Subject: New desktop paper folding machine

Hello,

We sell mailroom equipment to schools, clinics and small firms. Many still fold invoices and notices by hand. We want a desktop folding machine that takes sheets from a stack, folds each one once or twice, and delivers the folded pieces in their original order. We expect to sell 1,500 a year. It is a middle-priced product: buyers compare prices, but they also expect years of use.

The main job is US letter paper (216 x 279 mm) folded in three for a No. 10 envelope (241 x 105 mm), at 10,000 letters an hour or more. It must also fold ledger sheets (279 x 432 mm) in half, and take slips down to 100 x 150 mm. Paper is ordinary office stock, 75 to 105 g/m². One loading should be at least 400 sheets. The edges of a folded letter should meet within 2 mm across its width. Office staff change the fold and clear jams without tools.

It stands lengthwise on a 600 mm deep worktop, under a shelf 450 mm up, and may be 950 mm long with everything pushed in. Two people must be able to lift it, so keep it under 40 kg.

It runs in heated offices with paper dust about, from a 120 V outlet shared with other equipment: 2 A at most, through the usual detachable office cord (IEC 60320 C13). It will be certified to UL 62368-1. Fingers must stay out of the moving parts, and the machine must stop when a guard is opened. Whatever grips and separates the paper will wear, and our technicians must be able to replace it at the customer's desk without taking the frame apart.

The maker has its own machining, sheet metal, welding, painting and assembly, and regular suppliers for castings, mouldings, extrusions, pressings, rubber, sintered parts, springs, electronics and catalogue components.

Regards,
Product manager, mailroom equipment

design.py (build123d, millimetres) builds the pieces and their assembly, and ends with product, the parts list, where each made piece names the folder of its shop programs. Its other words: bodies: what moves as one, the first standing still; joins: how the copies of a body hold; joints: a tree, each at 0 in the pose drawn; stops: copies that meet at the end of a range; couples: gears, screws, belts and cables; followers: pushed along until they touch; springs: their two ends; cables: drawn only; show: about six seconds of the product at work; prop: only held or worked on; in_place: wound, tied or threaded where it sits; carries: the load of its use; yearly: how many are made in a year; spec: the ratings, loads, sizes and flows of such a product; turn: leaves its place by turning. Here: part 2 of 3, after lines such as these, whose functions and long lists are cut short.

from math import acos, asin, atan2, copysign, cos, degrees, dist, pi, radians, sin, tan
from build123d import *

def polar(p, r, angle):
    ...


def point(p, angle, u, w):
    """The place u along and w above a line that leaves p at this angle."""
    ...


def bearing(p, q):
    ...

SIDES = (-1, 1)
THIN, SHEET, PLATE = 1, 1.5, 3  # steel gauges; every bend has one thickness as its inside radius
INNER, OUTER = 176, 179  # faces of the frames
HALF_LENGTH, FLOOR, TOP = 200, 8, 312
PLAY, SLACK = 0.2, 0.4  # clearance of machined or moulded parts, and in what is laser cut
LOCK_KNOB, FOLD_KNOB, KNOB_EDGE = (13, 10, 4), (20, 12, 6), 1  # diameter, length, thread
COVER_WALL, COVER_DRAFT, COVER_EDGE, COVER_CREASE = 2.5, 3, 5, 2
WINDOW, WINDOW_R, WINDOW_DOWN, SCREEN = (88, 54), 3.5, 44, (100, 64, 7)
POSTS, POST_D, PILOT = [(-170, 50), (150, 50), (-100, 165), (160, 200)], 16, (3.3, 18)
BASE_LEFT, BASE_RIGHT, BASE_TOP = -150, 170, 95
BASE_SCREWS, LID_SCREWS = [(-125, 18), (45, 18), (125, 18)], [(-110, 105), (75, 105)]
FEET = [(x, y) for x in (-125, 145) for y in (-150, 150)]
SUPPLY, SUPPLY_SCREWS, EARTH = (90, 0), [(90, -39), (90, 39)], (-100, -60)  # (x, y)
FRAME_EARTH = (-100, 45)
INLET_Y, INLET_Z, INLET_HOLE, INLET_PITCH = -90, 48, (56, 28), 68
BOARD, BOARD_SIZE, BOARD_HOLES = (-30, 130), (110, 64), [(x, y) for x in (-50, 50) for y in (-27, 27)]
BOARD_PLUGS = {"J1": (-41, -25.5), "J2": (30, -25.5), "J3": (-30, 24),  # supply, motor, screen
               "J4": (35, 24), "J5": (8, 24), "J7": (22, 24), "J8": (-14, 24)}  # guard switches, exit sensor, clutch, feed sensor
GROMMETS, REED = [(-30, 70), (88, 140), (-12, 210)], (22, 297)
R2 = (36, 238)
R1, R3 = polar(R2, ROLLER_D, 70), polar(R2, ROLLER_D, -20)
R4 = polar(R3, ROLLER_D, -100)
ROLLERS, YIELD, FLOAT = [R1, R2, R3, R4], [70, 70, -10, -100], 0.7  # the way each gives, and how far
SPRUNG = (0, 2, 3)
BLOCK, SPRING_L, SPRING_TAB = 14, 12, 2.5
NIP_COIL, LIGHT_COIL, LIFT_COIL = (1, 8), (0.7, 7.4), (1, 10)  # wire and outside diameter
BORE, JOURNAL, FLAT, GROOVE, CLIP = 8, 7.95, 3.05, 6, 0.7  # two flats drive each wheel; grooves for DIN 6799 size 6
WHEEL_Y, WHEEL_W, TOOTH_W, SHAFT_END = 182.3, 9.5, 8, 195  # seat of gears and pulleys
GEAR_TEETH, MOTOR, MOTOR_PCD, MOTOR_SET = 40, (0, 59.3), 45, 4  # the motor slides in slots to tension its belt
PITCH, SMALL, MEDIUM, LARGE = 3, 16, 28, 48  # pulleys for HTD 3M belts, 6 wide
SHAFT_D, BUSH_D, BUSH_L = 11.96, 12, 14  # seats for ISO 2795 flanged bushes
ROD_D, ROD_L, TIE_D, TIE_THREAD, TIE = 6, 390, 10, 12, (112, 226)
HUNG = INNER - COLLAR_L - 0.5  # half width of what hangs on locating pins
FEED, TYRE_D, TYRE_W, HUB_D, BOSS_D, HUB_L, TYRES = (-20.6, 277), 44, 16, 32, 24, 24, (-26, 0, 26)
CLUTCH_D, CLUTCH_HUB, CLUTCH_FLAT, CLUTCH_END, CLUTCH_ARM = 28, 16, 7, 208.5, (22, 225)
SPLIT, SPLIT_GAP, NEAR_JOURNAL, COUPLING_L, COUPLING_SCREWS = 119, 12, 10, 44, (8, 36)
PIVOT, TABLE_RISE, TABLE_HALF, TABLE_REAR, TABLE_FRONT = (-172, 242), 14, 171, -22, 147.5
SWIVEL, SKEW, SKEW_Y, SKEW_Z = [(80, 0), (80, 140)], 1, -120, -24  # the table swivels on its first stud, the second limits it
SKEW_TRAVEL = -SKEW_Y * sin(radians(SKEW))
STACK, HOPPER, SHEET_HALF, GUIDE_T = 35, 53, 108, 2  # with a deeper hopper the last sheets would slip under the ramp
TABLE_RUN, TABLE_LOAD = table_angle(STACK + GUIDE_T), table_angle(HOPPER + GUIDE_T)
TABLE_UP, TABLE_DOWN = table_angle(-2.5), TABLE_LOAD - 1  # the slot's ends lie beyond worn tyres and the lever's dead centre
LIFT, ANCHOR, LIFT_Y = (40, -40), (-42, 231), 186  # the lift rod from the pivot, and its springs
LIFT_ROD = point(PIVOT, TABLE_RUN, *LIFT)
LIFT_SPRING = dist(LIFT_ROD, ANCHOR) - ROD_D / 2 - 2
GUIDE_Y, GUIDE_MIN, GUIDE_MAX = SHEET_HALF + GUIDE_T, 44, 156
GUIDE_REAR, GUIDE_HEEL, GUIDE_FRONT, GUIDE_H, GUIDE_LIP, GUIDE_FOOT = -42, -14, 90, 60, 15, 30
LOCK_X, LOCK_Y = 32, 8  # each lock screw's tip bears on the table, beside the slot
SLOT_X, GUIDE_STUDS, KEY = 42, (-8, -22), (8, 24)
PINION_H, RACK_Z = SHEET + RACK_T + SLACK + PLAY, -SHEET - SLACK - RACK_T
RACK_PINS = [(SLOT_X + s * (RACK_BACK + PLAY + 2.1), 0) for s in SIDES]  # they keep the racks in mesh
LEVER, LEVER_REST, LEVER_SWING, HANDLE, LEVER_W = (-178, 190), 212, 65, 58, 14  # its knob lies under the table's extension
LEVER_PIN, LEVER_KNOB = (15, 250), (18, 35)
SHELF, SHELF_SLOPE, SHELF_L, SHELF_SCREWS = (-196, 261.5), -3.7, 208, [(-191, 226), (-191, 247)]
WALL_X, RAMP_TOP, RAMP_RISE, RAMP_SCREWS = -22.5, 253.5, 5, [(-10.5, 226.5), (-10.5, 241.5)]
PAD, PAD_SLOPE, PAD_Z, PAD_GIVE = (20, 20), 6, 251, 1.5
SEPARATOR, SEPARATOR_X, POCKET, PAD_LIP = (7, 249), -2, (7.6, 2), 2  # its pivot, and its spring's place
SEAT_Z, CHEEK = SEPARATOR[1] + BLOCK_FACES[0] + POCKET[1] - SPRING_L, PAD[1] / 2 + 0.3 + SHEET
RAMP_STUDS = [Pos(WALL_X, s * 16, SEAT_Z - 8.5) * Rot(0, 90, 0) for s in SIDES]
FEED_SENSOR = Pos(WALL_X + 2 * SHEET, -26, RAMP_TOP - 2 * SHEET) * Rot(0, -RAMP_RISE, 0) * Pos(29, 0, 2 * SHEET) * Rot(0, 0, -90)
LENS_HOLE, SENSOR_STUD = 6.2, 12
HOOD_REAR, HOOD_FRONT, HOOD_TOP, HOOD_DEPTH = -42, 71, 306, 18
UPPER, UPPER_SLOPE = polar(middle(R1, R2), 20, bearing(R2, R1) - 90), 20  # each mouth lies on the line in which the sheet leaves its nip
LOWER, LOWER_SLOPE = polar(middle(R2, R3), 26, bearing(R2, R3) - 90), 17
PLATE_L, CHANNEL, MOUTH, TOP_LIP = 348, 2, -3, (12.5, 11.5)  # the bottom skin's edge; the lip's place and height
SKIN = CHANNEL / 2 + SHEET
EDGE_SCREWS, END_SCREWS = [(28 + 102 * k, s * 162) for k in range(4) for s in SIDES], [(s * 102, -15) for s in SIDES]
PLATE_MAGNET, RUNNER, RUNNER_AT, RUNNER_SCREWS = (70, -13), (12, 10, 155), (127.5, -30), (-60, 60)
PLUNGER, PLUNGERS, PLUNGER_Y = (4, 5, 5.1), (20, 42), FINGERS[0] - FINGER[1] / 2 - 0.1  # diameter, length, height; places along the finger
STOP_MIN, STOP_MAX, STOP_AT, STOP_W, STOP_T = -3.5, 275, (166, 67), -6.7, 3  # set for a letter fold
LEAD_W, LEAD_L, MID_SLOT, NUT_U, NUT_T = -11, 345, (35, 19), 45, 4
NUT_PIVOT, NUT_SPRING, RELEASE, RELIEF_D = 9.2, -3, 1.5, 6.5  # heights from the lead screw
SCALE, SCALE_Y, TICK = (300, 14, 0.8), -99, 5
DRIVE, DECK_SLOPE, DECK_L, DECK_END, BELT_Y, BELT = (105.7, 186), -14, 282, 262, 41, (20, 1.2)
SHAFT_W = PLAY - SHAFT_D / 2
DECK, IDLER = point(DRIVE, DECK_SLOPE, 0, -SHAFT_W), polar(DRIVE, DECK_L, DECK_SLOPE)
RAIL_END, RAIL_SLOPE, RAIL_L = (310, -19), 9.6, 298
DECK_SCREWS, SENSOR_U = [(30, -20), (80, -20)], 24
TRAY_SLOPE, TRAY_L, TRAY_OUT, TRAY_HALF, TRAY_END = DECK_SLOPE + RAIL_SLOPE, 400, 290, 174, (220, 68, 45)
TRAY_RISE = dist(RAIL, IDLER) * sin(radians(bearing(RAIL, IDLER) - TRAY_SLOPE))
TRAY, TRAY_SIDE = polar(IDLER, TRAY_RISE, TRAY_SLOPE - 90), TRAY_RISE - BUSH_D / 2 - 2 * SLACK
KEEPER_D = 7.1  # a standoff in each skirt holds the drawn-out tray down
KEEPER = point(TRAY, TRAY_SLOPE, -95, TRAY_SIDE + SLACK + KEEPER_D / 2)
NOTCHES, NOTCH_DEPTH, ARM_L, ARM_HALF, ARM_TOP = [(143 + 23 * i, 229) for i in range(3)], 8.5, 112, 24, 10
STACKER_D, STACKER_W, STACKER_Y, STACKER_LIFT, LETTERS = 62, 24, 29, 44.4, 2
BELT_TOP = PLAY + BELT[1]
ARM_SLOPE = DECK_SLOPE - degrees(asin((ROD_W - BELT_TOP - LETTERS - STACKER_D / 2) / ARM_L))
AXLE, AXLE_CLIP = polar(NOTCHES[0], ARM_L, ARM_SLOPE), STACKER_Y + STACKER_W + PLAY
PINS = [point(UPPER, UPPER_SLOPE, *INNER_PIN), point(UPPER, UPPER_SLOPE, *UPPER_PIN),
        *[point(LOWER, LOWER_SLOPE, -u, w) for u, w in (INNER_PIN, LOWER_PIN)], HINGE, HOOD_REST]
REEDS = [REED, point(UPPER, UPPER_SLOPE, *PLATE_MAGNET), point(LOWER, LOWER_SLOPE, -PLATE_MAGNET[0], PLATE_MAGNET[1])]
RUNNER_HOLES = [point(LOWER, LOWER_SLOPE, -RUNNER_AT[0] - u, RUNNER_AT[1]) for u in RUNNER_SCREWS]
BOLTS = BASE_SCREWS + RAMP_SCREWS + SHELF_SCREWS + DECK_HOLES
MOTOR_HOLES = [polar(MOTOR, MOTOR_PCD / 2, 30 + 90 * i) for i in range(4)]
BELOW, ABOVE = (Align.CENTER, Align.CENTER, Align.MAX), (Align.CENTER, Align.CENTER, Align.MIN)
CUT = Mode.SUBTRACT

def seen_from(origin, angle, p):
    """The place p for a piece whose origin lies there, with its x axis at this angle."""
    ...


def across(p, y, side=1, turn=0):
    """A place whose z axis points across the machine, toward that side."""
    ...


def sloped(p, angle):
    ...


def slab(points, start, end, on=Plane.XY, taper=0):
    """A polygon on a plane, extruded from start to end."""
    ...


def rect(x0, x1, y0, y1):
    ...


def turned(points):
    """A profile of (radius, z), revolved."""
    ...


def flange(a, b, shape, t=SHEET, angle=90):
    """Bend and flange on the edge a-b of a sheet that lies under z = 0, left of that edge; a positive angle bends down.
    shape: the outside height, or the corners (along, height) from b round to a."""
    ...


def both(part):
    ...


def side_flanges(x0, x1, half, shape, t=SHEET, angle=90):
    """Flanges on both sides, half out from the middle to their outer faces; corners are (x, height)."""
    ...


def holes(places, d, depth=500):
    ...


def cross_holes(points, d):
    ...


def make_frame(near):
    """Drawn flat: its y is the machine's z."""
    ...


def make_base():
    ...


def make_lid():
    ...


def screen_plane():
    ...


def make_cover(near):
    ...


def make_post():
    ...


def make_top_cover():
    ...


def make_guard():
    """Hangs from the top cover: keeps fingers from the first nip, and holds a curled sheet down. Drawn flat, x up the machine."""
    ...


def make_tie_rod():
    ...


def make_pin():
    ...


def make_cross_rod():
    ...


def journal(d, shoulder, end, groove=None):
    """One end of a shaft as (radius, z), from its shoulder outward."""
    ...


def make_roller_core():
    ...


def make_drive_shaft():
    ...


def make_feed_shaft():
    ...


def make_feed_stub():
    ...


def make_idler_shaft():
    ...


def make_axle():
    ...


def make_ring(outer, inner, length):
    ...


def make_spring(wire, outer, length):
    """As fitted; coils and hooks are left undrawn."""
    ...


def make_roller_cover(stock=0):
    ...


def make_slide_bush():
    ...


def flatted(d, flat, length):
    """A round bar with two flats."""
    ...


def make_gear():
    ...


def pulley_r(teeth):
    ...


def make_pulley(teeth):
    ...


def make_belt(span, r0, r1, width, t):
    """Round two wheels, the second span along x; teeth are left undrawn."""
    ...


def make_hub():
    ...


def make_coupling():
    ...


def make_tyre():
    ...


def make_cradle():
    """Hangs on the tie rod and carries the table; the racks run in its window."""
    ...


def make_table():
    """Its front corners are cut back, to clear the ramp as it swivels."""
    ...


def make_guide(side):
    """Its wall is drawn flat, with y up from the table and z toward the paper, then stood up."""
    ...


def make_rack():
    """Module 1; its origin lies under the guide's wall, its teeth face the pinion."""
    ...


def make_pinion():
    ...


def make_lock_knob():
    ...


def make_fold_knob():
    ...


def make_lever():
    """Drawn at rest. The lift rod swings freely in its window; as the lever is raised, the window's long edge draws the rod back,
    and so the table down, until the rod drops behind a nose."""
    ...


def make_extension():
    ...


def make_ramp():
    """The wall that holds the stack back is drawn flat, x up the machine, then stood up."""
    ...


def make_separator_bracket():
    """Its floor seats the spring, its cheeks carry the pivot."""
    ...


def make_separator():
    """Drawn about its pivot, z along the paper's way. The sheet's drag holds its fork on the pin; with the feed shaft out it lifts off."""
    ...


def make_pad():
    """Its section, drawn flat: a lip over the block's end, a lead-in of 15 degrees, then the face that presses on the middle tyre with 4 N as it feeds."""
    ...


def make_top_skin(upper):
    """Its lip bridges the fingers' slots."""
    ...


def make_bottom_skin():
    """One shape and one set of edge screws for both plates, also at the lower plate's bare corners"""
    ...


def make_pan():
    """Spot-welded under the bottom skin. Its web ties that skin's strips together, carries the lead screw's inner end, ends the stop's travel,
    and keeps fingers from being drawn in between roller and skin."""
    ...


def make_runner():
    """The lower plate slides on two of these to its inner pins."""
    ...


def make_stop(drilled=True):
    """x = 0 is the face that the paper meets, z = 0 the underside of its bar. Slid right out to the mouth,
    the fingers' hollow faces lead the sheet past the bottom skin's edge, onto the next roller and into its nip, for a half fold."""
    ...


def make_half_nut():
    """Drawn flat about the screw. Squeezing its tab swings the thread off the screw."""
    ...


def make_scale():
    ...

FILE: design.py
# Conveyor and stacker
def make_deck():
    y, start = INNER - 2 * SHEET, 11
    end, rear = point(RAIL_END, RAIL_SLOPE, 0, 2 * SHEET), point(RAIL_END, RAIL_SLOPE, -RAIL_L, 2 * SHEET)
    skirt = [(DECK_END + 2, 2 * SHEET), (DECK_END + 5, -5), (299, -8), *[(u, -w) for u, w in (end, rear)]]
    with BuildPart() as deck:
        add(slab(rect(start, DECK_END, -y, y), -SHEET, 0))
        add(side_flanges(start, DECK_END, INNER, skirt))
        add(both(Plane.XZ.offset(INNER) * flange(rear, end, 13)))  # rails for the tray
        add(flange((start, y - 3), (start, 3 - y), 18))
        cross_holes(DECK_SCREWS, 4.5)
        cross_holes([(DECK_L, SHAFT_W)], BUSH_D)
        cross_holes([seen_from(DECK, DECK_SLOPE, KEEPER)], KEEPER_D)
        holes([(SENSOR_U, 0)], LENS_HOLE)
        holes([(SENSOR_U + SENSOR_STUD, 0)], 3)
        for s in SIDES:  # notches for the belts; those in the rear flange keep them in track
            track = (s * BELT_Y - BELT[0] / 2 - 0.3, s * BELT_Y + BELT[0] / 2 + 0.3)
            add([slab(rect(DECK_END - 20, DECK_END, *track), -SHEET, 0), slab(rect(0, start, *track), -18, -10)], mode=CUT)
    return deck.part

def make_tray():
    """x = 0 lies under the idler; the flanges run under its bushes and the keepers, and their noses stop against the bushes."""
    y, nose, (wide, long, angle) = TRAY_HALF - 2 * SHEET, BUSH_D / 2, TRAY_END
    skirt = [(nose, 4.5), (nose + 9, 4.5), (nose + 9, TRAY_RISE + 3), (nose, TRAY_RISE + 3), (nose, TRAY_SIDE), (-TRAY_L, TRAY_SIDE)]
    with BuildPart() as tray:
        add(slab(rect(-TRAY_L, nose, -y, y), -SHEET, 0))
        add(side_flanges(-TRAY_L, nose, TRAY_HALF, skirt, angle=-90))
        add(flange((nose, -wide / 2), (nose, wide / 2), long, angle=-angle))
    return tray.part


def make_arm():
    y, end = ARM_HALF - 2 * SHEET, ARM_L + 9
    with BuildPart() as arm:
        add(slab(rect(-8, end, -y, y), -SHEET, 0))
        add(side_flanges(-8, end, ARM_HALF, [(end, 18), (80, 35), (-8, 16)]))
        cross_holes([(0, -ARM_TOP)], ROD_D + 0.3)
        cross_holes([(ARM_L, -ARM_TOP)], BORE + 0.3)
    return arm.part


def make_wheel():
    """A cup, open toward the arm; its hub reaches further in."""
    r, hub = STACKER_D / 2, ARM_HALF + PLAY - STACKER_Y
    with BuildPart() as wheel:
        with BuildSketch(Plane.XZ) as section:
            Polygon((4.22, hub), (6.4, hub), (6.8, STACKER_W - 2.5), (r - 2.9, STACKER_W - 2.5), (r - 2.5, 0), (r, 0),
                    (r - 0.4, STACKER_W), (4.2, STACKER_W), (4.05, STACKER_W / 2), align=None)
            corners = section.vertices().filter_by(lambda v: v.Y > 1).sort_by(Axis.X)
            fillet(corners[-1], 5)
            for x, radius in ((r - 2.9, 2.5), (6.8, 1)):
                fillet(section.vertices().sort_by_distance((x, STACKER_W - 2.5))[0], radius)
        revolve(axis=Axis.Z)
    return wheel.part


# Bought parts
def make_screw(d, length, head=None):
    """Button head with a hexagon socket; head: (diameter, height) of a cap or pan head."""
    r, h = (head[0] / 2, head[1]) if head else (0.95 * d, 0.55 * d)
    crown = [(r, 0.7 * h), (0.8 * r, h)] if head else [(r, 0.15 * h), (0.9 * r, 0.4 * h), (0.42 * r, h)]
    with BuildPart() as screw:
        add(turned([(0, -length), (d / 2, -length), (d / 2, 0), (r, 0), *crown, (0, h)]))
        with BuildSketch(Plane.XY.offset(h)):
            RegularPolygon(0.3 * d, 6, major_radius=False)
        extrude(amount=-0.3 * d, mode=CUT)
    return screw.part


def make_nut(d, flats, height, insert=0):
    with BuildPart() as nut:
        with BuildSketch():
            RegularPolygon(flats / 2, 6, major_radius=False)
        extrude(amount=height)
        Cylinder(0.46 * flats, height + insert, align=ABOVE)
        holes([(0, 0)], d)
    return nut.part


def make_bar(d, z0, z1):
    return turned(rect(0, d / 2, z0, z1))


def make_plunger():
    """Drawn with its sprung ball pushed in by the slot's edge."""
    r, length = PLUNGER[0] / 2 + 0.02, PLUNGER[1]
    return turned([(0, -length), (r, -length), (r, 0), (0.9, 0), (0.5, 0.2), (0, SLACK - 0.12)])


def make_e_clip():
    with BuildPart() as clip:
        add(make_ring(12, GROOVE, CLIP))
        add(slab([(0, -2.6), (8, -3.4), (8, 3.4), (0, 2.6)], 0, CLIP), mode=CUT)
    return clip.part


def make_collared(bore, d, length, collar, height):
    """A sleeve under z = 0 with a collar above it."""
    return turned([(bore / 2, -length), (d / 2, -length), (d / 2, 0), (collar / 2, 0), (collar / 2, height), (bore / 2, height)])


def make_motor():
    with BuildPart() as motor:
        Cylinder(30, 100, align=BELOW)
        Cylinder(11, 2.5, align=ABOVE)
        with Locations((-12, 0, -100), (12, 0, -100)):
            Box(4.8, 2, 8, align=BELOW)
        holes([(0, 0)], BORE + 0.1, 60)
        with PolarLocations(MOTOR_PCD / 2, 4, 30):
            Cylinder(2, 18, mode=CUT)
    return motor.part


def make_motor_shaft():
    with BuildPart() as shaft:
        add(turned([(0, INNER - 29.9), (JOURNAL / 2, INNER - 29.9), *journal(None, None, SHAFT_END, WHEEL_Y + WHEEL_W)]))
        add([slab(rect(k * FLAT, k * BORE, -BORE, BORE), WHEEL_Y, SHAFT_END) for k in SIDES], mode=CUT)
    return shaft.part


def make_clutch():
    """The coil; its arm lies on a pin in the frame."""
    start, arm = WHEEL_Y + WHEEL_W + SLACK, CLUTCH_ARM[0]
    with BuildPart() as coil:
        add(make_bar(CLUTCH_D, start, CLUTCH_END - SLACK))
        add(slab(rect(0, arm + 4, -4.5, 4.5), start, start + 1.5))
        holes([(0, 0)], CLUTCH_HUB + PLAY)
        holes([(arm, 0)], 4.6)
    return coil.part


def make_clutch_hub():
    """Its input carries the pulley and its output sits on the stub's flats; drawn as one, engaged"""
    with BuildPart() as hub:
        with Locations((0, 0, WHEEL_Y)):
            add(flatted(CLUTCH_HUB, CLUTCH_FLAT, WHEEL_W))
            add(make_bar(CLUTCH_HUB, WHEEL_W, CLUTCH_END - WHEEL_Y))
            add(flatted(BORE, FLAT + 0.03, CLUTCH_END - WHEEL_Y), mode=CUT)
    return hub.part


def make_lever_knob():
    d, length = LEVER_KNOB
    with BuildPart() as knob:
        add(turned([(2.5, 0), (d / 2 - 2, 0), (d / 2, length), (0, length), (0, 15), (2.5, 15)]))
        fillet(knob.edges().sort_by(Axis.Z)[-1], 4)
    return knob.part


SUPPLY_TERMINALS = [(x, -58) for x in (-36, -26, -16, 4, 24)]  # L, N, earth, minus, plus


def make_supply():
    with BuildPart() as supply:
        Box(97, 129, 30, align=ABOVE)
        add(slab(rect(-50, 50, -65, -51), 14, 30), mode=CUT)
        with Locations(*[(x, y, 14) for x, y in SUPPLY_TERMINALS]):
            Cylinder(3, 4, align=ABOVE)
        holes([(x - SUPPLY[0], y - SUPPLY[1]) for x, y in SUPPLY_SCREWS], 3, 14)
    return supply.part


def make_inlet():
    """IEC 60320 C14, with its switch and breaker in one housing."""
    with BuildPart() as inlet:
        Box(INLET_PITCH + 10, 34, 3, align=ABOVE)
        Box(INLET_HOLE[0] - 1.5, INLET_HOLE[1] - 1.5, 30, align=BELOW)
        add(slab([(-25, -8), (-0.5, -8), (-0.5, 3), (-6, 8.3), (-19.5, 8.3), (-25, 3)], -14, 3), mode=CUT)
        with Locations((-19.75, -2, -14), (-5.75, -2, -14), (-12.75, 2, -14)):
            Box(2, 4, 13, align=ABOVE)
        with Locations((14, 0, 3)):
            Box(14, 20, 4, align=ABOVE)
        with Locations((0, 0, -30)), GridLocations(14, 1, 3, 1):
            Box(2, 6.3, 8, align=BELOW)
        holes([(s * INLET_PITCH / 2, 0) for s in SIDES], 3.4)
    return inlet.part


def make_screen():
    with BuildPart() as screen:
        Box(*SCREEN, align=BELOW)
        with BuildSketch():
            RectangleRounded(WINDOW[0] - 1, WINDOW[1] - 1, 3)
        extrude(amount=COVER_WALL - 0.5)
    return screen.part


def make_reed():
    """Closed by a magnet in the top cover or a fold plate; all three lie in series with the coil of the motor's relay."""
    return turned([(0, -7.5), (2.95, -7.5), (2.95, 0), (4, 0), (4, 4), (0, 4)])


def make_sensor():
    with BuildPart() as sensor:
        add(slab(rect(-6, 18, -6, 6), -6, 0))
        Cylinder(3, SHEET - PLAY, align=ABOVE)
        holes([(SENSOR_STUD, 0)], 3.2)
    return sensor.part


def make_board():
    with BuildPart() as board:
        Box(*BOARD_SIZE, 1.6, align=ABOVE)
        holes(BOARD_HOLES, 3.2)
    return board.part


def make_paper():
    """The stack, bent where it passes from the extension to the table."""
    on_table = lambda u, w: point(PIVOT, TABLE_RUN, u, TABLE_RISE + GUIDE_T + w)
    front = [on_table(TABLE_FRONT, 0), polar(on_table(0, STACK), (WALL_X - 1 - on_table(0, STACK)[0]) / cos(radians(TABLE_RUN)), TABLE_RUN)]
    rear = [point(SHELF, SHELF_SLOPE, u, w) for u, w in ((-98, STACK), (-101, 0))]
    return slab([*front, on_table(-35, STACK), *rear, on_table(TABLE_REAR, 0)], -SHEET_HALF, SHEET_HALF, Plane.XZ)

def make_letters():
    """Folded letters, shingled on the belts and leaning on the tray's end."""
    on_deck = lambda u, w: point(DECK, DECK_SLOPE, u, BELT_TOP + w)
    shingle = [on_deck(u + step, LETTERS + (u - 150) / 14 + step) for u in range(250, 150, -20) for step in (0, -1)]
    tip = point(point(TRAY, TRAY_SLOPE, BUSH_D / 2, SHEET), TRAY_SLOPE + TRAY_END[2], TRAY_END[1], 0.5)
    pile = [tip, (464, 168), (458, 175), (395, 141)]
    return slab([on_deck(45, 0), on_deck(DECK_L + 6, 0), *pile, *shingle, on_deck(150, LETTERS), on_deck(45, LETTERS)], -SHEET_HALF, SHEET_HALF, Plane.XZ)


if __name__ == "__main__":
    table, deck = sloped(PIVOT, TABLE_RUN) * Pos(0, 0, TABLE_RISE), sloped(DECK, DECK_SLOPE)
    guides = [table * Pos(SLOT_X, s * GUIDE_Y, 0) * Rot(0, 0, 90 - 90 * s) for s in SIDES]
    locks = [table * Pos(LOCK_X, s * (GUIDE_Y + LOCK_Y), 0) for s in SIDES]
    plates = [sloped(UPPER, UPPER_SLOPE), sloped(LOWER, LOWER_SLOPE) * Rot(0, 0, 180)]
    stops = [p * Pos(u, 0, STOP_W) for p, u in zip(plates, STOP_AT)]
    leads = [p * Pos(PLATE_L, 0, LEAD_W) * Rot(0, 90, 0) for p in plates]
    half_nuts = [p * Plane.YZ.location * Pos(0, LEAD_W, u + NUT_U - NUT_T / 2) for p, u in zip(plates, STOP_AT)]
    runners = [plates[1] * Plane((RUNNER_AT[0], -s * INNER, RUNNER_AT[1]), x_dir=(0, s, 0), z_dir=(1, 0, 0)).location for s in SIDES]
    edge_screws = [p * Pos(u, y, 0) for p in plates for u, y in EDGE_SCREWS]
    end_screws = [p * Pos(PLATE_L, y, w) * Rot(0, 90, 0) for p in plates for y, w in END_SCREWS]
    meshed = lambda p, q, turn: 2 * bearing(p, q) + 180 + 180 / GEAR_TEETH - turn
    turns = [meshed(R2, R1, 0), 0, meshed(R2, R3, 0), meshed(R3, R4, meshed(R2, R3, 0))]
    pulley = lambda p, turn, flipped: across(p, WHEEL_Y + WHEEL_W * flipped, 1 - 2 * flipped, turn)
    belt = lambda p, a, q, b: across(p, WHEEL_Y + WHEEL_W / 2, 1, bearing(p, q)) * make_belt(dist(p, q), pulley_r(a), pulley_r(b), 6, 1.2)
    inside = lambda points, t=SHEET: [across(p, s * (INNER - t), -s) for s in SIDES for p in points]
    near_cover, floor = across((0, 0), -OUTER, -1), Pos(0, 0, FLOOR)
    inlet = Plane((BASE_LEFT, INLET_Y, INLET_Z), x_dir=(0, -1, 0), z_dir=(-1, 0, 0)).location
    board, lever = across(BOARD, -INNER - 10, -1), across(LEVER, 4 - INNER, -1)

    separator, under_table = Pos(SEPARATOR_X, 0, SEAT_Z), table * Pos(SLOT_X, 0, 0) * Rot(180, 0, 0)
    skew_screw, coupling = table * Pos(TABLE_REAR, SKEW_Y, SKEW_Z) * Rot(0, -90, 0), across(FEED, SPLIT - COUPLING_L / 2, 1, 90)
    flip, frame_earths = Rot(180, 0, 0), [across(FRAME_EARTH, s * OUTER, -s) for s in SIDES]

    m3x6, m3x10, m4x10 = make_screw(3, 6), make_screw(3, 10), make_screw(4, 10)
    m3_nut, m4_nut, m4_plain_nut = make_nut(3, 5.5, 2.4, 1.6), make_nut(4, 7, 3.2, 1.8), make_nut(4, 7, 3.2)
    m3_stud, m4_stud, standoff = make_bar(3, 0, 15), make_bar(4, 0, 15), make_ring(4.2, 3, 10)
    cover_screw, nylon_washer, clinch_nut = make_screw(4.2, 16, (8, 3.4)), make_ring(9, 4.3, 0.8), make_collared(4, 5.4, 0.9, 7.9, 2)
    pin, e_clip, push_clip, bush = make_pin(), make_e_clip(), make_ring(13, ROD_D, 1.3), make_collared(BORE, BUSH_D + 0.04, BUSH_L, 16, 2)
    core, rubber, block, gear = make_roller_core(), make_roller_cover(), make_slide_bush(), make_gear()
    small, large, cross_rod = make_pulley(SMALL), make_pulley(LARGE), make_cross_rod()
    nip_spring, light_spring, lift_spring = make_spring(*NIP_COIL, SPRING_L), make_spring(*LIGHT_COIL, SPRING_L), make_spring(*LIFT_COIL, LIFT_SPRING)
    bottom_skin, pan, stop, scale_, rack = make_bottom_skin(), make_pan(), make_stop(), make_scale(), make_rack()
    grommet = turned([(5.8, -2), (6.8, -2), (7.5, 0), (7, 0), (7, PLATE), (9, PLATE), (9, PLATE + 2), (5.8, PLATE + 2)])

    assembly = Compound(children=[
        floor * Pos(0, 0, SHEET) * make_base(),  # Base-1
        Pos(0, 0, BASE_TOP + THIN) * make_lid(),  # Base lid-1
        *[floor * Pos(*p) * turned([(0, -FLOOR), (8.4, -FLOOR), (10, 0), (0, 0)]) for p in FEET],  # Foot
        across((0, 0), -INNER, -1) * make_frame(True),  # Near frame-1
        across((0, 0), OUTER, -1) * make_frame(False),  # Far frame-1
        *[at * m4x10 for at in inside(BOLTS)],  # Frame screw
        *[across(p, s * OUTER, s) * m4_nut for s in SIDES for p in BOLTS],  # Frame nut
        *[at * m3x6 for at in inside(LID_SCREWS, THIN)],  # Lid screw
        *[across(p, 0) * make_tie_rod() for p in (PIVOT, TIE)],  # Tie rod
        *[across(p, s * OUTER, s) * make_screw(5, 12) for s in SIDES for p in (PIVOT, TIE)],  # Tie screw
        *[at * pin for at in inside(PINS, 0)],  # Locating pin
        near_cover * make_cover(True),  # Near cover-1
        across((0, 0), OUTER, 1, 180) * make_cover(False),  # Far cover-1
        *[across(p, s * OUTER, s) * make_post() for s in SIDES for p in POSTS],  # Cover post
        *[at * cover_screw for at in inside(POSTS[:1], 0)],  # Cover screw
        *[at * cover_screw for at in inside(POSTS[1:], PLAY)],  # Hook screw
        near_cover * screen_plane().location * Pos(0, 0, -COVER_WALL) * make_screen(),  # Touchscreen-1
        Pos(0, 0, HOOD_TOP) * make_top_cover(),  # Top cover-1
        make_guard(),  # Nip guard-1
        *[across(p, -HUNG) * make_bar(6, 0, 3) for p in REEDS],  # Magnet
        across(REED, -OUTER, -1) * make_reed(),  # Cover switch-1
        *[across(p, -OUTER, -1) * make_reed() for p in REEDS[1:]],  # Plate switch

        *[across(p, 0, 1, a) * core for p, a in zip(ROLLERS, turns)],  # Roller core
        *[across(p, 0, 1, a) * rubber for p, a in zip(ROLLERS, turns)],  # Roller cover
        *[across(p, s * (OUTER + PLAY / 2), -s, a) * block for s in SIDES for p, a in zip(ROLLERS, YIELD)],  # Roller bush
        *[sloped(ROLLERS[i], YIELD[i]) * Pos(BLOCK / 2, s * (INNER + PLATE / 2), 0) * Rot(0, 90, 0) * nip_spring for s in SIDES for i in SPRUNG],  # Nip spring
        *[across(ROLLERS[i], -WHEEL_Y, -1, turns[i]) * gear for i in (0, 2)],  # Nylon gear
        *[across(ROLLERS[i], -WHEEL_Y, -1, turns[i]) * gear for i in (1, 3)],  # Acetal gear
        *[pulley(p, a, False) * small for p, a in ((MOTOR, 0), (R1, turns[0]), (R4, turns[3]))],  # Small pulley
        *[pulley(p, 0, True) * large for p in (R2, DRIVE)],  # Large pulley
        pulley(FEED, 0, True) * make_pulley(MEDIUM),  # Feed pulley-1
        *[across(p, -WHEEL_Y - WHEEL_W, -1) * e_clip for p in ROLLERS],  # E-clip
        *[across(p, WHEEL_Y + WHEEL_W) * e_clip for p in (MOTOR, R1, R4, R2, DRIVE, R3)],  # E-clip
        *[across(p, s * y, s) * e_clip for p, y in ((IDLER, INNER + 2 + PLAY), (AXLE, AXLE_CLIP)) for s in SIDES],  # E-clip
        across(FEED, CLUTCH_END) * e_clip,  # E-clip
        across(R3, WHEEL_Y) * make_ring(14, 8.2, WHEEL_W),  # Roller spacer-1
        across(FEED, 0, 1, CLUTCH_ARM[1]) * make_clutch(),  # Feed clutch-1
        across(FEED, 0) * make_clutch_hub(),  # Clutch hub-1
        across(polar(FEED, *CLUTCH_ARM), INNER) * make_ring(4.2, 3, 20),  # Clutch pin-1
        belt(MOTOR, SMALL, R2, LARGE),  # Motor belt-1
        belt(R1, SMALL, FEED, MEDIUM),  # Feed belt-1
        belt(R4, SMALL, DRIVE, LARGE),  # Stacker belt-1
        across(MOTOR, INNER, -1) * flip * Rot(0, 0, 30) * make_motor(),  # Motor-1
        across(MOTOR, 0) * make_motor_shaft(),  # Motor shaft-1
        *[across(p, OUTER) * m4x10 for p in MOTOR_HOLES],  # Motor screw
        across(DRIVE, 0) * make_drive_shaft(),  # Drive shaft-1
        across(FEED, 0) * make_feed_shaft(),  # Feed shaft-1
        across(FEED, 0) * make_feed_stub(),  # Feed stub-1
        coupling * make_coupling(),  # Coupling-1
        *[across(p, s * y, s) * bush for p, y in ((FEED, OUTER), (DRIVE, OUTER), (IDLER, INNER)) for s in SIDES],  # Flanged bush

        *[across(FEED, y - TYRE_W / 2, 1, 90) * make_hub() for y in TYRES],  # Tyre hub
        *[across(FEED, y - TYRE_W / 2) * make_tyre() for y in TYRES],  # Feed tyre
        *[Pos(FEED[0], y + HUB_L / 2, FEED[1] + SHAFT_D / 2 + 6) * make_bar(4, -6, 0) for y in TYRES],  # Set screw
        *[coupling * Pos(SHAFT_D / 2 + 6, 0, z) * Rot(0, 90, 0) * make_bar(4, -6, 0) for z in COUPLING_SCREWS],  # Set screw
        table * Pos(0, 0, -SHEET) * make_cradle(),  # Table cradle-1
        table * make_table(),  # Feed table-1
        *[table * Pos(*p) * flip * m4_stud for p in SWIVEL],  # Table stud
        *[table * Pos(*p, -2 * SHEET - 0.1) * flip * nylon_washer for p in SWIVEL],  # Table washer
        *[table * Pos(*p, -2 * SHEET - 0.9) * flip * m4_nut for p in SWIVEL],  # Table nut
        skew_screw * nylon_washer,  # Skew washer-1
        skew_screw * Pos(0, 0, 0.8) * make_lock_knob(),  # Skew knob-1
        skew_screw * Pos(0, 0, 0.8 + LOCK_KNOB[1]) * make_bar(4, -40, 0),  # Skew screw-1
        skew_screw * Pos(0, 0, -SHEET) * flip * nip_spring,  # Skew spring-1
        skew_screw * Pos(0, 0, -2 * SHEET - SPRING_L) * flip * clinch_nut,  # Skew nut-1
        skew_screw * Pos(0, 0, -2 * SHEET - SPRING_L - 2 - SKEW_TRAVEL) * flip * m4_nut,  # Skew stop-1
        *[across(PIVOT, s * INNER, -s) * make_ring(15, TIE_D + 0.3, INNER - TABLE_HALF - 0.5) for s in SIDES],  # Table spacer
        sloped(SHELF, SHELF_SLOPE) * make_extension(),  # Table extension-1
        *[across(p, 0) * cross_rod for p in (LIFT_ROD, NOTCHES[0])],  # Cross rod
        *[across(p, s * y, s) * push_clip for p, y in ((LIFT_ROD, TABLE_HALF - SHEET - 1.3), (LIFT_ROD, LIFT_Y + 5.5), (NOTCHES[0], ARM_HALF), (NOTCHES[0], INNER - 1.8)) for s in SIDES],  # Push-on clip
        *[sloped(LIFT_ROD, bearing(LIFT_ROD, ANCHOR)) * Pos(ROD_D / 2, s * LIFT_Y, 0) * Rot(0, 90, 0) * lift_spring for s in SIDES],  # Table spring
        *[across(ANCHOR, s * (INNER + 16), s) * make_screw(4, 16) for s in SIDES],  # Anchor screw
        *[across(ANCHOR, s * OUTER, s) * make_nut(4, 7, 2.2) for s in SIDES],  # Anchor nut
        table * Pos(0, -GUIDE_Y, 0) * make_guide(-1),  # Near guide-1
        table * Pos(0, GUIDE_Y, 0) * make_guide(1),  # Far guide-1
        *[g * Pos(0, 0, RACK_Z) * rack for g in guides],  # Rack
        *[g * Pos(0, y, GUIDE_T) * flip * m3_stud for g in guides for y in GUIDE_STUDS],  # Stud
        *[g * Pos(0, y, RACK_Z) * flip * make_ring(7, 3.2, 0.5) for g in guides for y in GUIDE_STUDS],  # Rack washer
        *[g * Pos(0, y, RACK_Z - 0.5) * flip * m3_nut for g in guides for y in GUIDE_STUDS],  # Nut
        *[table * Pos(*p) * flip * standoff for p in RACK_PINS],  # Rack pin
        under_table * Pos(0, 0, SHEET + PINION_H) * flip * make_pinion(),  # Pinion-1
        under_table * m4_stud,  # Pinion stud-1
        under_table * Pos(0, 0, SHEET + PINION_H + 0.1) * m4_nut,  # Pinion nut-1
        *[at * Pos(0, 0, GUIDE_H - GUIDE_T) * flip * clinch_nut for at in locks],  # Clinch nut
        *[at * Pos(0, 0, 75) * make_bar(4, -75, 0) for at in locks],  # Lock screw
        *[at * Pos(0, 0, 65) * make_lock_knob() for at in locks],  # Lock knob
        lever * make_lever(),  # Feed lever-1
        lever * make_bar(5, 0, 16),  # Lever stud-1
        lever * Pos(*polar((0, 0), HANDLE, LEVER_REST), PLATE) * flip * make_bar(5, 0, 16),  # Lever stud-2
        lever * Pos(*polar((0, 0), HANDLE, LEVER_REST)) * flip * make_lever_knob(),  # Lever knob-1
        *[lever * Pos(0, 0, z) * make_ring(10, 5.3, 1) for z in (PLATE, 2 * PLATE + 1)],  # Lever washer
        lever * Pos(0, 0, 2 * PLATE + 2) * make_ring(10, 5.3, 0.5),  # Lever wave washer-1
        lever * Pos(0, 0, 2 * PLATE + 2.5) * make_nut(5, 8, 4.7, 1.5),  # Lever nut-1
        across(polar(LEVER, *LEVER_PIN), 4 - INNER, -1) * make_bar(5.04, 0, 8),  # Lever stop-1
        make_ramp(),  # Ramp-1
        *[at * m3_stud for at in RAMP_STUDS],  # Ramp stud
        *[at * Pos(0, 0, 2 * SHEET) * m3_nut for at in RAMP_STUDS],  # Ramp nut
        FEED_SENSOR * Pos(0, 0, -SHEET) * make_sensor(),  # Feed sensor-1
        FEED_SENSOR * Pos(SENSOR_STUD, 0, 0) * flip * m3_stud,  # Ramp stud
        FEED_SENSOR * Pos(SENSOR_STUD, 0, -SHEET - 6) * flip * m3_nut,  # Ramp nut
        make_separator_bracket(),  # Separator bracket-1
        across(SEPARATOR, 0) * make_bar(4.05, -12, 12),  # Separator pin-1
        sloped(SEPARATOR, 0) * Plane.YZ.location * make_separator(),  # Separator block-1
        across((WALL_X, PAD_Z), PAD[1] / 2, -1) * make_pad(),  # Separator pad-1
        separator * Pos(0, 0, -SHEET) * make_ring(4.2, 3, 6),  # Spring post-1
        separator * light_spring,  # Light spring-1

        plates[0] * make_top_skin(True),  # Upper fold plate-1
        plates[1] * make_top_skin(False),  # Lower fold plate-1
        *[at * bottom_skin for at in plates],  # Bottom skin
        *[at * pan for at in plates],  # Plate pan
        *[at * make_runner() for at in runners],  # Plate runner
        *[across(p, s * OUTER, s) * make_screw(2.9, 9.5, (5.5, 2.4)) for s in SIDES for p in RUNNER_HOLES],  # Runner screw

        *[at * Pos(TOP_LIP[0] + 5, SCALE_Y, SKIN) * scale_ for at in plates],  # Scale
        *[at * Pos(0, 0, -CHANNEL / 2) * make_ring(7, 3.2, CHANNEL) for at in edge_screws],  # Channel spacer
        *[at * Pos(0, 0, SKIN) * m3x10 for at in edge_screws],  # Small screw
        *[at * m3x10 for at in end_screws],  # Small screw
        *[at * Pos(0, 0, -SKIN) * flip * m3_nut for at in edge_screws],  # Nut
        *[at * Pos(0, 0, -SHEET - THIN) * flip * m3_nut for at in end_screws],  # Nut
        *[at * stop for at in stops],  # Fold stop
        *[at * Pos(x, PLUNGER_Y, PLUNGER[2]) * Rot(90, 0, 0) * make_plunger() for at in stops for x in PLUNGERS],  # Stop plunger
        *[at * make_half_nut() for at in half_nuts],  # Half nut
        *[at * Pos(0, NUT_PIVOT, NUT_T / 2) * make_bar(3.05, -5, 5) for at in half_nuts],  # Nut pin
        *[at * Pos(7, NUT_SPRING, NUT_T / 2) * Rot(0, 90, 0) * light_spring for at in half_nuts],  # Light spring
        *[at * Pos(0, 0, 16.6) * make_bar(6, -LEAD_L, 0) for at in leads],  # Lead screw
        *[at * make_ring(12, 6.4, 1.6) for at in leads],  # Knob washer
        *[at * Pos(0, 0, 1.6) * make_nut(6, 10, 3) for at in leads],  # Jam nut
        *[at * Pos(0, 0, 4.6) * make_fold_knob() for at in leads],  # Fold knob
        *[at * Pos(0, 0, -SHEET - THIN) * flip * make_ring(12, 6.4, 0.5) for at in leads],  # Knob wave washer
        *[at * Pos(0, 0, -SHEET - THIN - 0.5) * flip * make_nut(6, 10, 5.2, 1.8) for at in leads],  # Thrust nut

        deck * make_deck(),  # Conveyor deck-1
        across(IDLER, 0) * make_idler_shaft(),  # Idler shaft-1
        *[across(DRIVE, s * BELT_Y, 1, DECK_SLOPE) * make_belt(DECK_L, SHAFT_D / 2, SHAFT_D / 2, *BELT) for s in SIDES],  # Conveyor belt
        sloped(TRAY, TRAY_SLOPE) * Pos(0, 0, SHEET) * make_tray(),  # Extension tray-1

        *[at * turned([(0, 0), (KEEPER_D / 2, 0), (KEEPER_D / 2, 10), (2, 10), (2, 4), (0, 4)]) for at in inside([KEEPER], 0)],  # Tray keeper
        sloped(NOTCHES[0], ARM_SLOPE) * Pos(0, 0, ARM_TOP) * make_arm(),  # Stacker arm-1
        across(AXLE, 0) * make_axle(),  # Stacker axle-1
        *[across(AXLE, s * STACKER_Y, s) * make_wheel() for s in SIDES],  # Stacker wheel
        deck * Pos(SENSOR_U, 0, -SHEET) * make_sensor(),  # Exit sensor-1
        deck * Pos(SENSOR_U + SENSOR_STUD, 0, 0) * flip * m3_stud,  # Stud
        deck * Pos(SENSOR_U + SENSOR_STUD, 0, -SHEET - 6) * flip * m3_nut,  # Nut

        floor * Pos(*SUPPLY, SHEET) * make_supply(),  # Power supply-1
        *[floor * Pos(*p) * flip * m3x6 for p in SUPPLY_SCREWS],  # Short screw
        inlet * make_inlet(),  # Mains inlet-1
        *[inlet * Pos(s * INLET_PITCH / 2, 0, 3) * m3x10 for s in SIDES],  # Small screw
        *[inlet * Pos(s * INLET_PITCH / 2, 0, -SHEET) * flip * m3_nut for s in SIDES],  # Nut
        *[at * m4_stud for at in (floor * Pos(*EARTH), *frame_earths)],  # Earth stud
        *[floor * Pos(*EARTH, SHEET + z) * m4_plain_nut for z in (0, 3.2)],  # Earth nut
        *[at * Pos(0, 0, PLATE) * m4_plain_nut for at in frame_earths],  # Earth nut
        board * make_board(),  # Control board-1
        *[board * Pos(*p, -10) * standoff for p in BOARD_HOLES],  # Standoff
        *[board * Pos(*p, 1.6) * m3x6 for p in BOARD_HOLES],  # Short screw
        *[across(p, s * INNER, s) * grommet for p, s in ((GROMMETS[0], -1), (GROMMETS[1], -1), (GROMMETS[1], 1), (GROMMETS[2], -1))],  # Grommet
        make_paper(),  # Paper stack-1
        make_letters(),  # Folded letters-1
    ])


def ids(name, *numbers):
    return [f"{name}-{n}" for n in numbers]


def run(name, first, last):
    return ids(name, *range(first, last + 1))


def xyz(p, y=0):
    return [p[0], y, p[1]]


def way(angle):
    return xyz(polar((0, 0), 1, angle))


def put(copies, toward=(0, 0, 1), travel=30, **more):
    straight = {} if "path" in more else {"from": list(toward), "travel": travel}
    return {"put": [copies] if isinstance(copies, str) else copies, **straight, **more}


def made(name, material, finish, **more):
    return {name: {"folder": name.lower().replace(" ", "_"), "material": material, "finish": finish, **more}}


def tapped(d, pitch, end, start=0, at=(0, 0)):
    return {"male": False, "d": d, "pitch": pitch, "from": [*at, start], "to": [*at, end]}


def hinge(name, on, p, axis=(0, 1, 0), **more):
    return {"name": name, "type": "hinge", "on": on, "moves": name, "at": xyz(p), "axis": list(axis), **more}


def slide(name, on, p, axis, span, **more):
    return {"name": name, "type": "slide", "on": on, "moves": name, "at": xyz(p), "axis": list(axis), "range": span, **more}


def cable(d, finish, *stations):
    return {"d": d, "finish": finish, "through": [["frame", list(p), list(heading)] for p, heading in stations]}


NEAR, FAR, UP, DOWN, LEFT, RIGHT = (0, -1, 0), (0, 1, 0), (0, 0, 1), (0, 0, -1), (-1, 0, 0), (1, 0, 0)
GREY, WHITE, STEEL, ACETAL, TURNED = "#6b7480 paint", "#e8eaee plastic", "steel DC01", "acetal (POM)", "free-cutting steel 11SMnPb30"
PAINTED = ["Base", "Base lid", "Top cover", "Nip guard", "Feed table", "Table extension", "Ramp", "Upper fold plate", "Lower fold plate",
           "Bottom skin", "Plate pan", "Conveyor deck", "Stacker arm", "Table cradle", "Separator bracket"]
STANDARD = {
    "Foot": "FOOT 20x8", "Frame screw": "ISO7380 M4x10", "Frame nut": "ISO10511 M4", "Lid screw": "ISO7380 M3x6",
    "Tie screw": "ISO7380 M5x12", "Cover screw": "TAPPING 4.2x16", "Hook screw": "TAPPING 4.2x16", "Runner screw": "TAPPING 2.9x9.5",
    "Magnet": "MAGNET 6x3", "E-clip": "DIN6799 6", "Motor screw": "ISO7380 M4x10", "Set screw": "ISO4026 M4x6",
    "Anchor screw": "ISO7380 M4x16", "Anchor nut": "ISO4035 M4", "Stud": "STUD M3x15", "Nut": "ISO10511 M3",
    "Rack washer": "ISO7089 M3", "Rack pin": "STANDOFF M3x10",
    "Pinion stud": "STUD M4x15", "Pinion nut": "ISO10511 M4", "Clinch nut": "CLINCH M4", "Lock screw": "ROD M4x75",
    "Lever stud": "STUD M5x16", "Lever washer": "NYLON M5", "Lever wave washer": "DIN137 M5", "Lever nut": "ISO7040 M5",
    "Table stud": "STUD M4x15", "Table washer": "NYLON M4", "Table nut": "ISO10511 M4", "Skew washer": "NYLON M4", "Skew screw": "ROD M4x40",
    "Skew nut": "CLINCH M4", "Skew stop": "ISO10511 M4", "Clutch pin": "STANDOFF M3x20", "Ramp stud": "STUD M3x15", "Ramp nut": "ISO10511 M3",
    "Spring post": "STANDOFF M3x6", "Small screw": "ISO7380 M3x10", "Short screw": "ISO7380 M3x6",
    "Lead screw": f"ROD M6x{LEAD_L}", "Knob washer": "NYLON M6", "Jam nut": "ISO4035 M6", "Knob wave washer": "DIN137 M6",
    "Thrust nut": "ISO7040 M6", "Earth stud": "STUD M4x15", "Earth nut": "ISO4032 M4", "Standoff": "STANDOFF M3x10"}
MOTOR_NAME = "DC motor 24 V 60 W 2000 rpm, 60 x 100, shaft with two flats"
CLUTCH_NAME = "electric wrap-spring clutch 24 V 3.5 W 0.6 Nm, overrunning, bore 8"
UNITS = {  # name: what is ordered, material, finish, grams
    "Touchscreen": ("serial touchscreen 4 inch, 5 V 1 W", "glass", "#18a8dc plastic", 70),
    **{name: ("flanged reed switch for a 6 mm hole, 24 V 0.5 A", "ABS", "black plastic", 2) for name in ("Cover switch", "Plate switch")},
    "Feed clutch": (CLUTCH_NAME, STEEL, "zinc steel", 45),
    "Clutch hub": (CLUTCH_NAME, "sintered steel", "steel", 30),
    "Lever knob": ("tapered knob 18 x 35, M5", "bakelite", "black plastic", 10),
    "Separator pin": ("spring pin ISO 8752 4x24", "spring steel", "blackened steel", 1.6),
    "Nut pin": ("spring pin ISO 8752 3x10", "spring steel", "blackened steel", 0.4),
    "Stop plunger": ("press-in ball plunger 4 x 5, without collar, about 5 N", "stainless steel 304", "stainless steel", 0.5),
    "Tray keeper": ("blind self-clinching standoff M4 x 10, coated with the deck", "mild steel S235", GREY, 2.5),
    "Roller spacer": ("nylon spacer 8.2 x 14 x 9.5", "PA6", "black plastic", 1),
    "Exit sensor": ("reflective photo sensor, 5 V", "PC", "black plastic", 4),
    "Feed sensor": ("reflective photo sensor, 5 V, convergent beam, 0 to 4 mm", "PC", "black plastic", 4),
    "Power supply": ("enclosed power supply 120 V to 24 V 100 W", "aluminium 5052-H32", "aluminium", 340),
    "Mains inlet": ("IEC 60320 C14 inlet with 2-pole switch and 2 A breaker fuse, 120 V", "PA6", "black plastic", 45),
    "Motor": (MOTOR_NAME, STEEL, "black paint", 1150),
    "Motor shaft": (MOTOR_NAME, "steel C45", "steel", 20),
    "Motor belt": ("toothed belt HTD 462-3M-6", "rubber CR", "black rubber", 7),
    "Feed belt": ("toothed belt HTD 207-3M-6", "rubber CR", "black rubber", 3),
    "Stacker belt": ("toothed belt HTD 180-3M-6", "rubber CR", "black rubber", 3),
    "Conveyor belt": ("endless elastic flat belt 580 x 20 x 1.2", "rubber NBR", "black rubber", 17),
    "Flanged bush": ("flanged sintered bronze bush ISO 2795 8x12x16", "sintered bronze", "bronze", 8),
    "Lever stop": ("grooved pin ISO 8740 5x8", "free-cutting steel 11SMnPb30", "zinc steel", 1.2),
    "Push-on clip": ("push-on retaining clip for 6 mm rod", "spring steel", "zinc steel", 0.4),
    "Table spacer": ("nylon spacer 10.3 x 15 x 4.5", "PA6", "black plastic", 0.5),
    "Channel spacer": ("steel spacer 3.2 x 7 x 2", "mild steel S235", "zinc steel", 0.5),
    "Grommet": ("snap-in cable grommet for a 14 mm hole", "PA6", "black plastic", 1)}
GEARS = ["Nylon gear-1", "Acetal gear-1", "Nylon gear-2", "Acetal gear-2"]  # unlike plastics run together
ROLLER_PARTS = [["Small pulley-2", "E-clip-6"], ["Large pulley-1", "E-clip-8"], ["Roller spacer-1", "E-clip-10"], ["Small pulley-3", "E-clip-7"]]
FOLD_PLATES = [("upper", "Upper fold plate-1", UPPER, UPPER_SLOPE, 1), ("lower", "Lower fold plate-1", LOWER, LOWER_SLOPE, -1)]
TABLE_SWING = [TABLE_DOWN - TABLE_RUN, TABLE_UP - TABLE_RUN]
GUIDE_TRAVEL, TABLE_TOP = [GUIDE_MIN - GUIDE_Y, GUIDE_MAX - GUIDE_Y], way(TABLE_RUN + 90)
ON_TABLE = lambda u, w=0: point(PIVOT, TABLE_RUN, u, TABLE_RISE + w)
UNDER_TABLE, TABLE_BACK, PINION = way(TABLE_RUN - 90), way(TABLE_RUN + 180), ON_TABLE(SLOT_X)
SKEW_TURN, PAD_SWING = round(SKEW_TRAVEL / 0.7 * 360), degrees(PAD_GIVE / (SEPARATOR[0] - WALL_X))
SUPPLY_POSTS = [(SUPPLY[0] + x, SUPPLY[1] + y, FLOOR + SHEET + 18) for x, y in SUPPLY_TERMINALS]
INLET_TABS = [(BASE_LEFT + 38, INLET_Y + y, INLET_Z) for y in (14, -14, 0)]
EARTH_LUGS = [(*EARTH, FLOOR + SHEET + z) for z in (0.5, 3.2)]  # the incoming earth has the lower nut to itself


def plug(name, pin=0):
    """The wire's end at a pin of one of the board's connectors."""
    x, z = BOARD_PLUGS[name]
    return (BOARD[0] + x + pin * (5.08 if name in ("J1", "J2") else 2.5), -INNER - 12, BOARD[1] + z), FAR


def reed(i, s):
    """One of a guard switch's two leads."""
    return (REEDS[i][0] + s, -OUTER - 4, REEDS[i][1]), NEAR


def through(grommet, offset, side=-1):
    return (GROMMETS[grommet][0] + offset[0], side * (INNER + PLATE / 2), GROMMETS[grommet][1] + offset[1]), NEAR


product = {
    "name": "Desktop paper folder",
    "yearly": 1500,
    "pieces": {
        **{k: v for name in PAINTED for k, v in made(name, STEEL, GREY).items()},
        **made("Near frame", "mild steel S235", GREY), **made("Far frame", "mild steel S235", GREY), **made("Extension tray", "mild steel S235", GREY),
        **made("Near guide", "stainless steel 304", "stainless steel"), **made("Far guide", "stainless steel 304", "stainless steel"),
        **made("Scale", "stainless steel 304", "stainless steel"), **made("Feed lever", "mild steel S235", "zinc steel"),
        **made("Near cover", "ABS V0", WHITE), **made("Far cover", "ABS V0", WHITE), **made("Cover post", "ABS", WHITE),
        **made("Tie rod", TURNED, "zinc steel", threads=[tapped(5, 0.8, s * (INNER - TIE_THREAD), s * INNER) for s in SIDES]),
        **made("Locating pin", "cold-heading steel C10C", "zinc steel"), **made("Cross rod", "stainless steel 304", "stainless steel"),
        **made("Roller core", TURNED, "zinc steel"), **made("Drive shaft", TURNED, "zinc steel"),
        **made("Feed shaft", TURNED, "zinc steel"), **made("Feed stub", TURNED, "zinc steel"), **made("Coupling", "aluminium 6061-T6", "aluminium"),
        **made("Idler shaft", TURNED, "zinc steel"), **made("Stacker axle", TURNED, "zinc steel"),
        **made("Roller cover", "rubber NBR", "black rubber"), **made("Feed tyre", "rubber EPDM", "black rubber"),
        **made("Separator pad", "rubber NBR", "black rubber"), **made("Roller bush", "sintered bronze", "bronze"),
        **made("Nip spring", "spring steel", "steel"), **made("Light spring", "spring steel", "steel"), **made("Table spring", "spring steel", "steel"),
        **{k: v for name in ("Acetal gear", "Small pulley", "Feed pulley", "Large pulley", "Rack", "Fold stop") for k, v in made(name, ACETAL, "black plastic").items()},
        **made("Skew spring", "spring steel", "steel", folder="nip_spring"), **made("Plate runner", ACETAL, "white plastic"),
        **made("Stacker wheel", ACETAL, "white plastic"), **made("Pinion", "PA6", "white plastic"), **made("Nylon gear", "PA6", "white plastic"),
        **made("Tyre hub", "aluminium 6061-T6", "aluminium"), **made("Separator block", "aluminium 6061-T6", "aluminium"),
        **made("Lock knob", "brass C360", "nickel"), **made("Fold knob", "brass C360", "nickel", threads=[tapped(6, 1, FOLD_KNOB[1])]),
        **made("Skew knob", "brass C360", "nickel", folder="lock_knob"), **made("Half nut", "brass C260", "brass", threads=[tapped(6, 1, NUT_T)]),
        **made("Control board", "FR4", "green plastic"),
        **{name: {"bought": size} for name, size in STANDARD.items()},
        **{name: dict(zip(("bought", "material", "finish", "grams"), unit)) for name, unit in UNITS.items()},
        "Paper stack": {"bought": "letter paper, 350 sheets", "material": "card", "finish": "white paint", "grams": 1580, "prop": True},
        "Folded letters": {"bought": "folded letter paper", "material": "card", "finish": "white paint", "grams": 140, "prop": True}},
    "bodies": {
        "frame": ["Base-1"], "separator": ["Separator block-1", "Separator pad-1"],
        "motor": ["Motor shaft-1", "Small pulley-1", "E-clip-5"],
        **{f"bushes {i + 1}": ids("Roller bush", i + 1, i + 5) for i in SPRUNG},  # each of the two slides by itself
        **{f"roller {i}": [f"{name}-{i}" for name in ("Roller core", "Roller cover", "E-clip")] + [GEARS[i - 1], *more] for i, more in enumerate(ROLLER_PARTS, 1)},
        "feed": ["Feed shaft-1", "Feed stub-1", "Coupling-1", "Clutch hub-1", "Feed pulley-1", "E-clip-15",
                 *run("Tyre hub", 1, 3), *run("Feed tyre", 1, 3), *run("Set screw", 1, 5)],
        "conveyor": ["Drive shaft-1", "Large pulley-2", "E-clip-9"],
        "idler": ["Idler shaft-1", *ids("E-clip", 11, 12)],
        "table": ["Table cradle-1", "Cross rod-1", *run("Push-on clip", 1, 4), "Skew nut-1"],
        "skew": ["Feed table-1", "Pinion stud-1", "Pinion nut-1", *[c for name in ("Rack pin", "Table stud", "Table washer", "Table nut") for c in ids(name, 1, 2)]],
        "skew knob": ["Skew screw-1", "Skew knob-1", "Skew washer-1", "Skew stop-1"],
        **{f"{side.lower()} guide": [f"{side} guide-1", *[f"{name}-{i}" for name in ("Rack", "Clinch nut", "Lock screw", "Lock knob")],
                                     *[c for name in ("Stud", "Rack washer", "Nut") for c in ids(name, 2 * i - 1, 2 * i)]]
           for i, side in enumerate(("Near", "Far"), 1)},
        "pinion": ["Pinion-1"],
        "lever": ["Feed lever-1", "Lever knob-1", *ids("Lever stud", 1, 2), *ids("Lever washer", 1, 2), "Lever wave washer-1", "Lever nut-1"],
        "top cover": ["Top cover-1", "Nip guard-1", "Magnet-1"],
        "stacker": ["Stacker arm-1", "Cross rod-2", *run("Push-on clip", 5, 8), "Stacker axle-1", *ids("E-clip", 13, 14)],
        "near wheel": ["Stacker wheel-1"], "far wheel": ["Stacker wheel-2"], "tray": ["Extension tray-1"], "paper": ["Paper stack-1"]},
    # Screws in tapped holes are set with thread-locker, but for those that are worked by hand. Base, lid and frames touch on faces
    # masked from the coat. Clinch parts (hardened in the stainless guides) lock by head and groove, not by a fit
    "joins": [
        *[[foot, "Base-1", "glue"] for foot in run("Foot", 1, 4)],
        *[[c, "Near frame-1", "press"] for c in run("Locating pin", 1, 6) + ids("Flanged bush", 1, 3) + run("Standoff", 1, 4) + ["Lever stop-1", "Earth stud-2"]],
        *[[c, "Far frame-1", "press"] for c in run("Locating pin", 7, 12) + ids("Flanged bush", 2, 4) + ["Earth stud-3", "Clutch pin-1"]],
        *[[c, "Near frame-1", "snap"] for c in ids("Grommet", 1, 2, 4)], ["Grommet-3", "Far frame-1", "snap"],
        *[[c, "Conveyor deck-1", "press"] for c in ids("Flanged bush", 5, 6) + ids("Tray keeper", 1, 2) + ["Stud-5"]],
        *[[c, "Near cover-1", "glue"] for c in run("Cover post", 1, 4) + ["Touchscreen-1"]],
        *[[c, "Far cover-1", "glue"] for c in run("Cover post", 5, 8)],
        *[[f"Roller cover-{i}", f"Roller core-{i}", "overmould"] for i in range(1, 5)],
        *[[f"Feed tyre-{i}", f"Tyre hub-{i}", "overmould"] for i in range(1, 4)],
        *[[f"Push-on clip-{i}", f"Cross rod-{1 + (i > 4)}", "clamp"] for i in range(1, 9)],
        *[[c, "Near guide-1", "press"] for c in ("Stud-1", "Stud-2", "Clinch nut-1")],
        *[[c, "Far guide-1", "press"] for c in ("Stud-3", "Stud-4", "Clinch nut-2")],
        *[[f"Lock knob-{i}", f"Lock screw-{i}", "glue"] for i in (1, 2)],
        *[[c, "Feed table-1", "press"] for c in ["Pinion stud-1", *ids("Rack pin", 1, 2), *ids("Table stud", 1, 2)]],
        ["Skew nut-1", "Table cradle-1", "press"], ["Skew knob-1", "Skew screw-1", "glue"], ["Feed pulley-1", "Clutch hub-1", "press"],
        *[[c, "Ramp-1", "press"] for c in run("Ramp stud", 1, 3)], *[[c, "Separator bracket-1", "press"] for c in ("Spring post-1", "Separator pin-1")],
        ["Nip guard-1", "Top cover-1", "weld"],  # spot welds
        ["Earth stud-1", "Base-1", "press"], ["Magnet-1", "Top cover-1", "glue"],
        *[[c, "Near frame-1", "glue"] for c in ["Cover switch-1", *ids("Plate switch", 1, 2)]],
        *[[c, "Feed lever-1", "press"] for c in ids("Lever stud", 1, 2)], ["Separator pad-1", "Separator block-1", "glue"],
        *[["Folded letters-1", belt_, "rests"] for belt_ in ids("Conveyor belt", 1, 2)]],
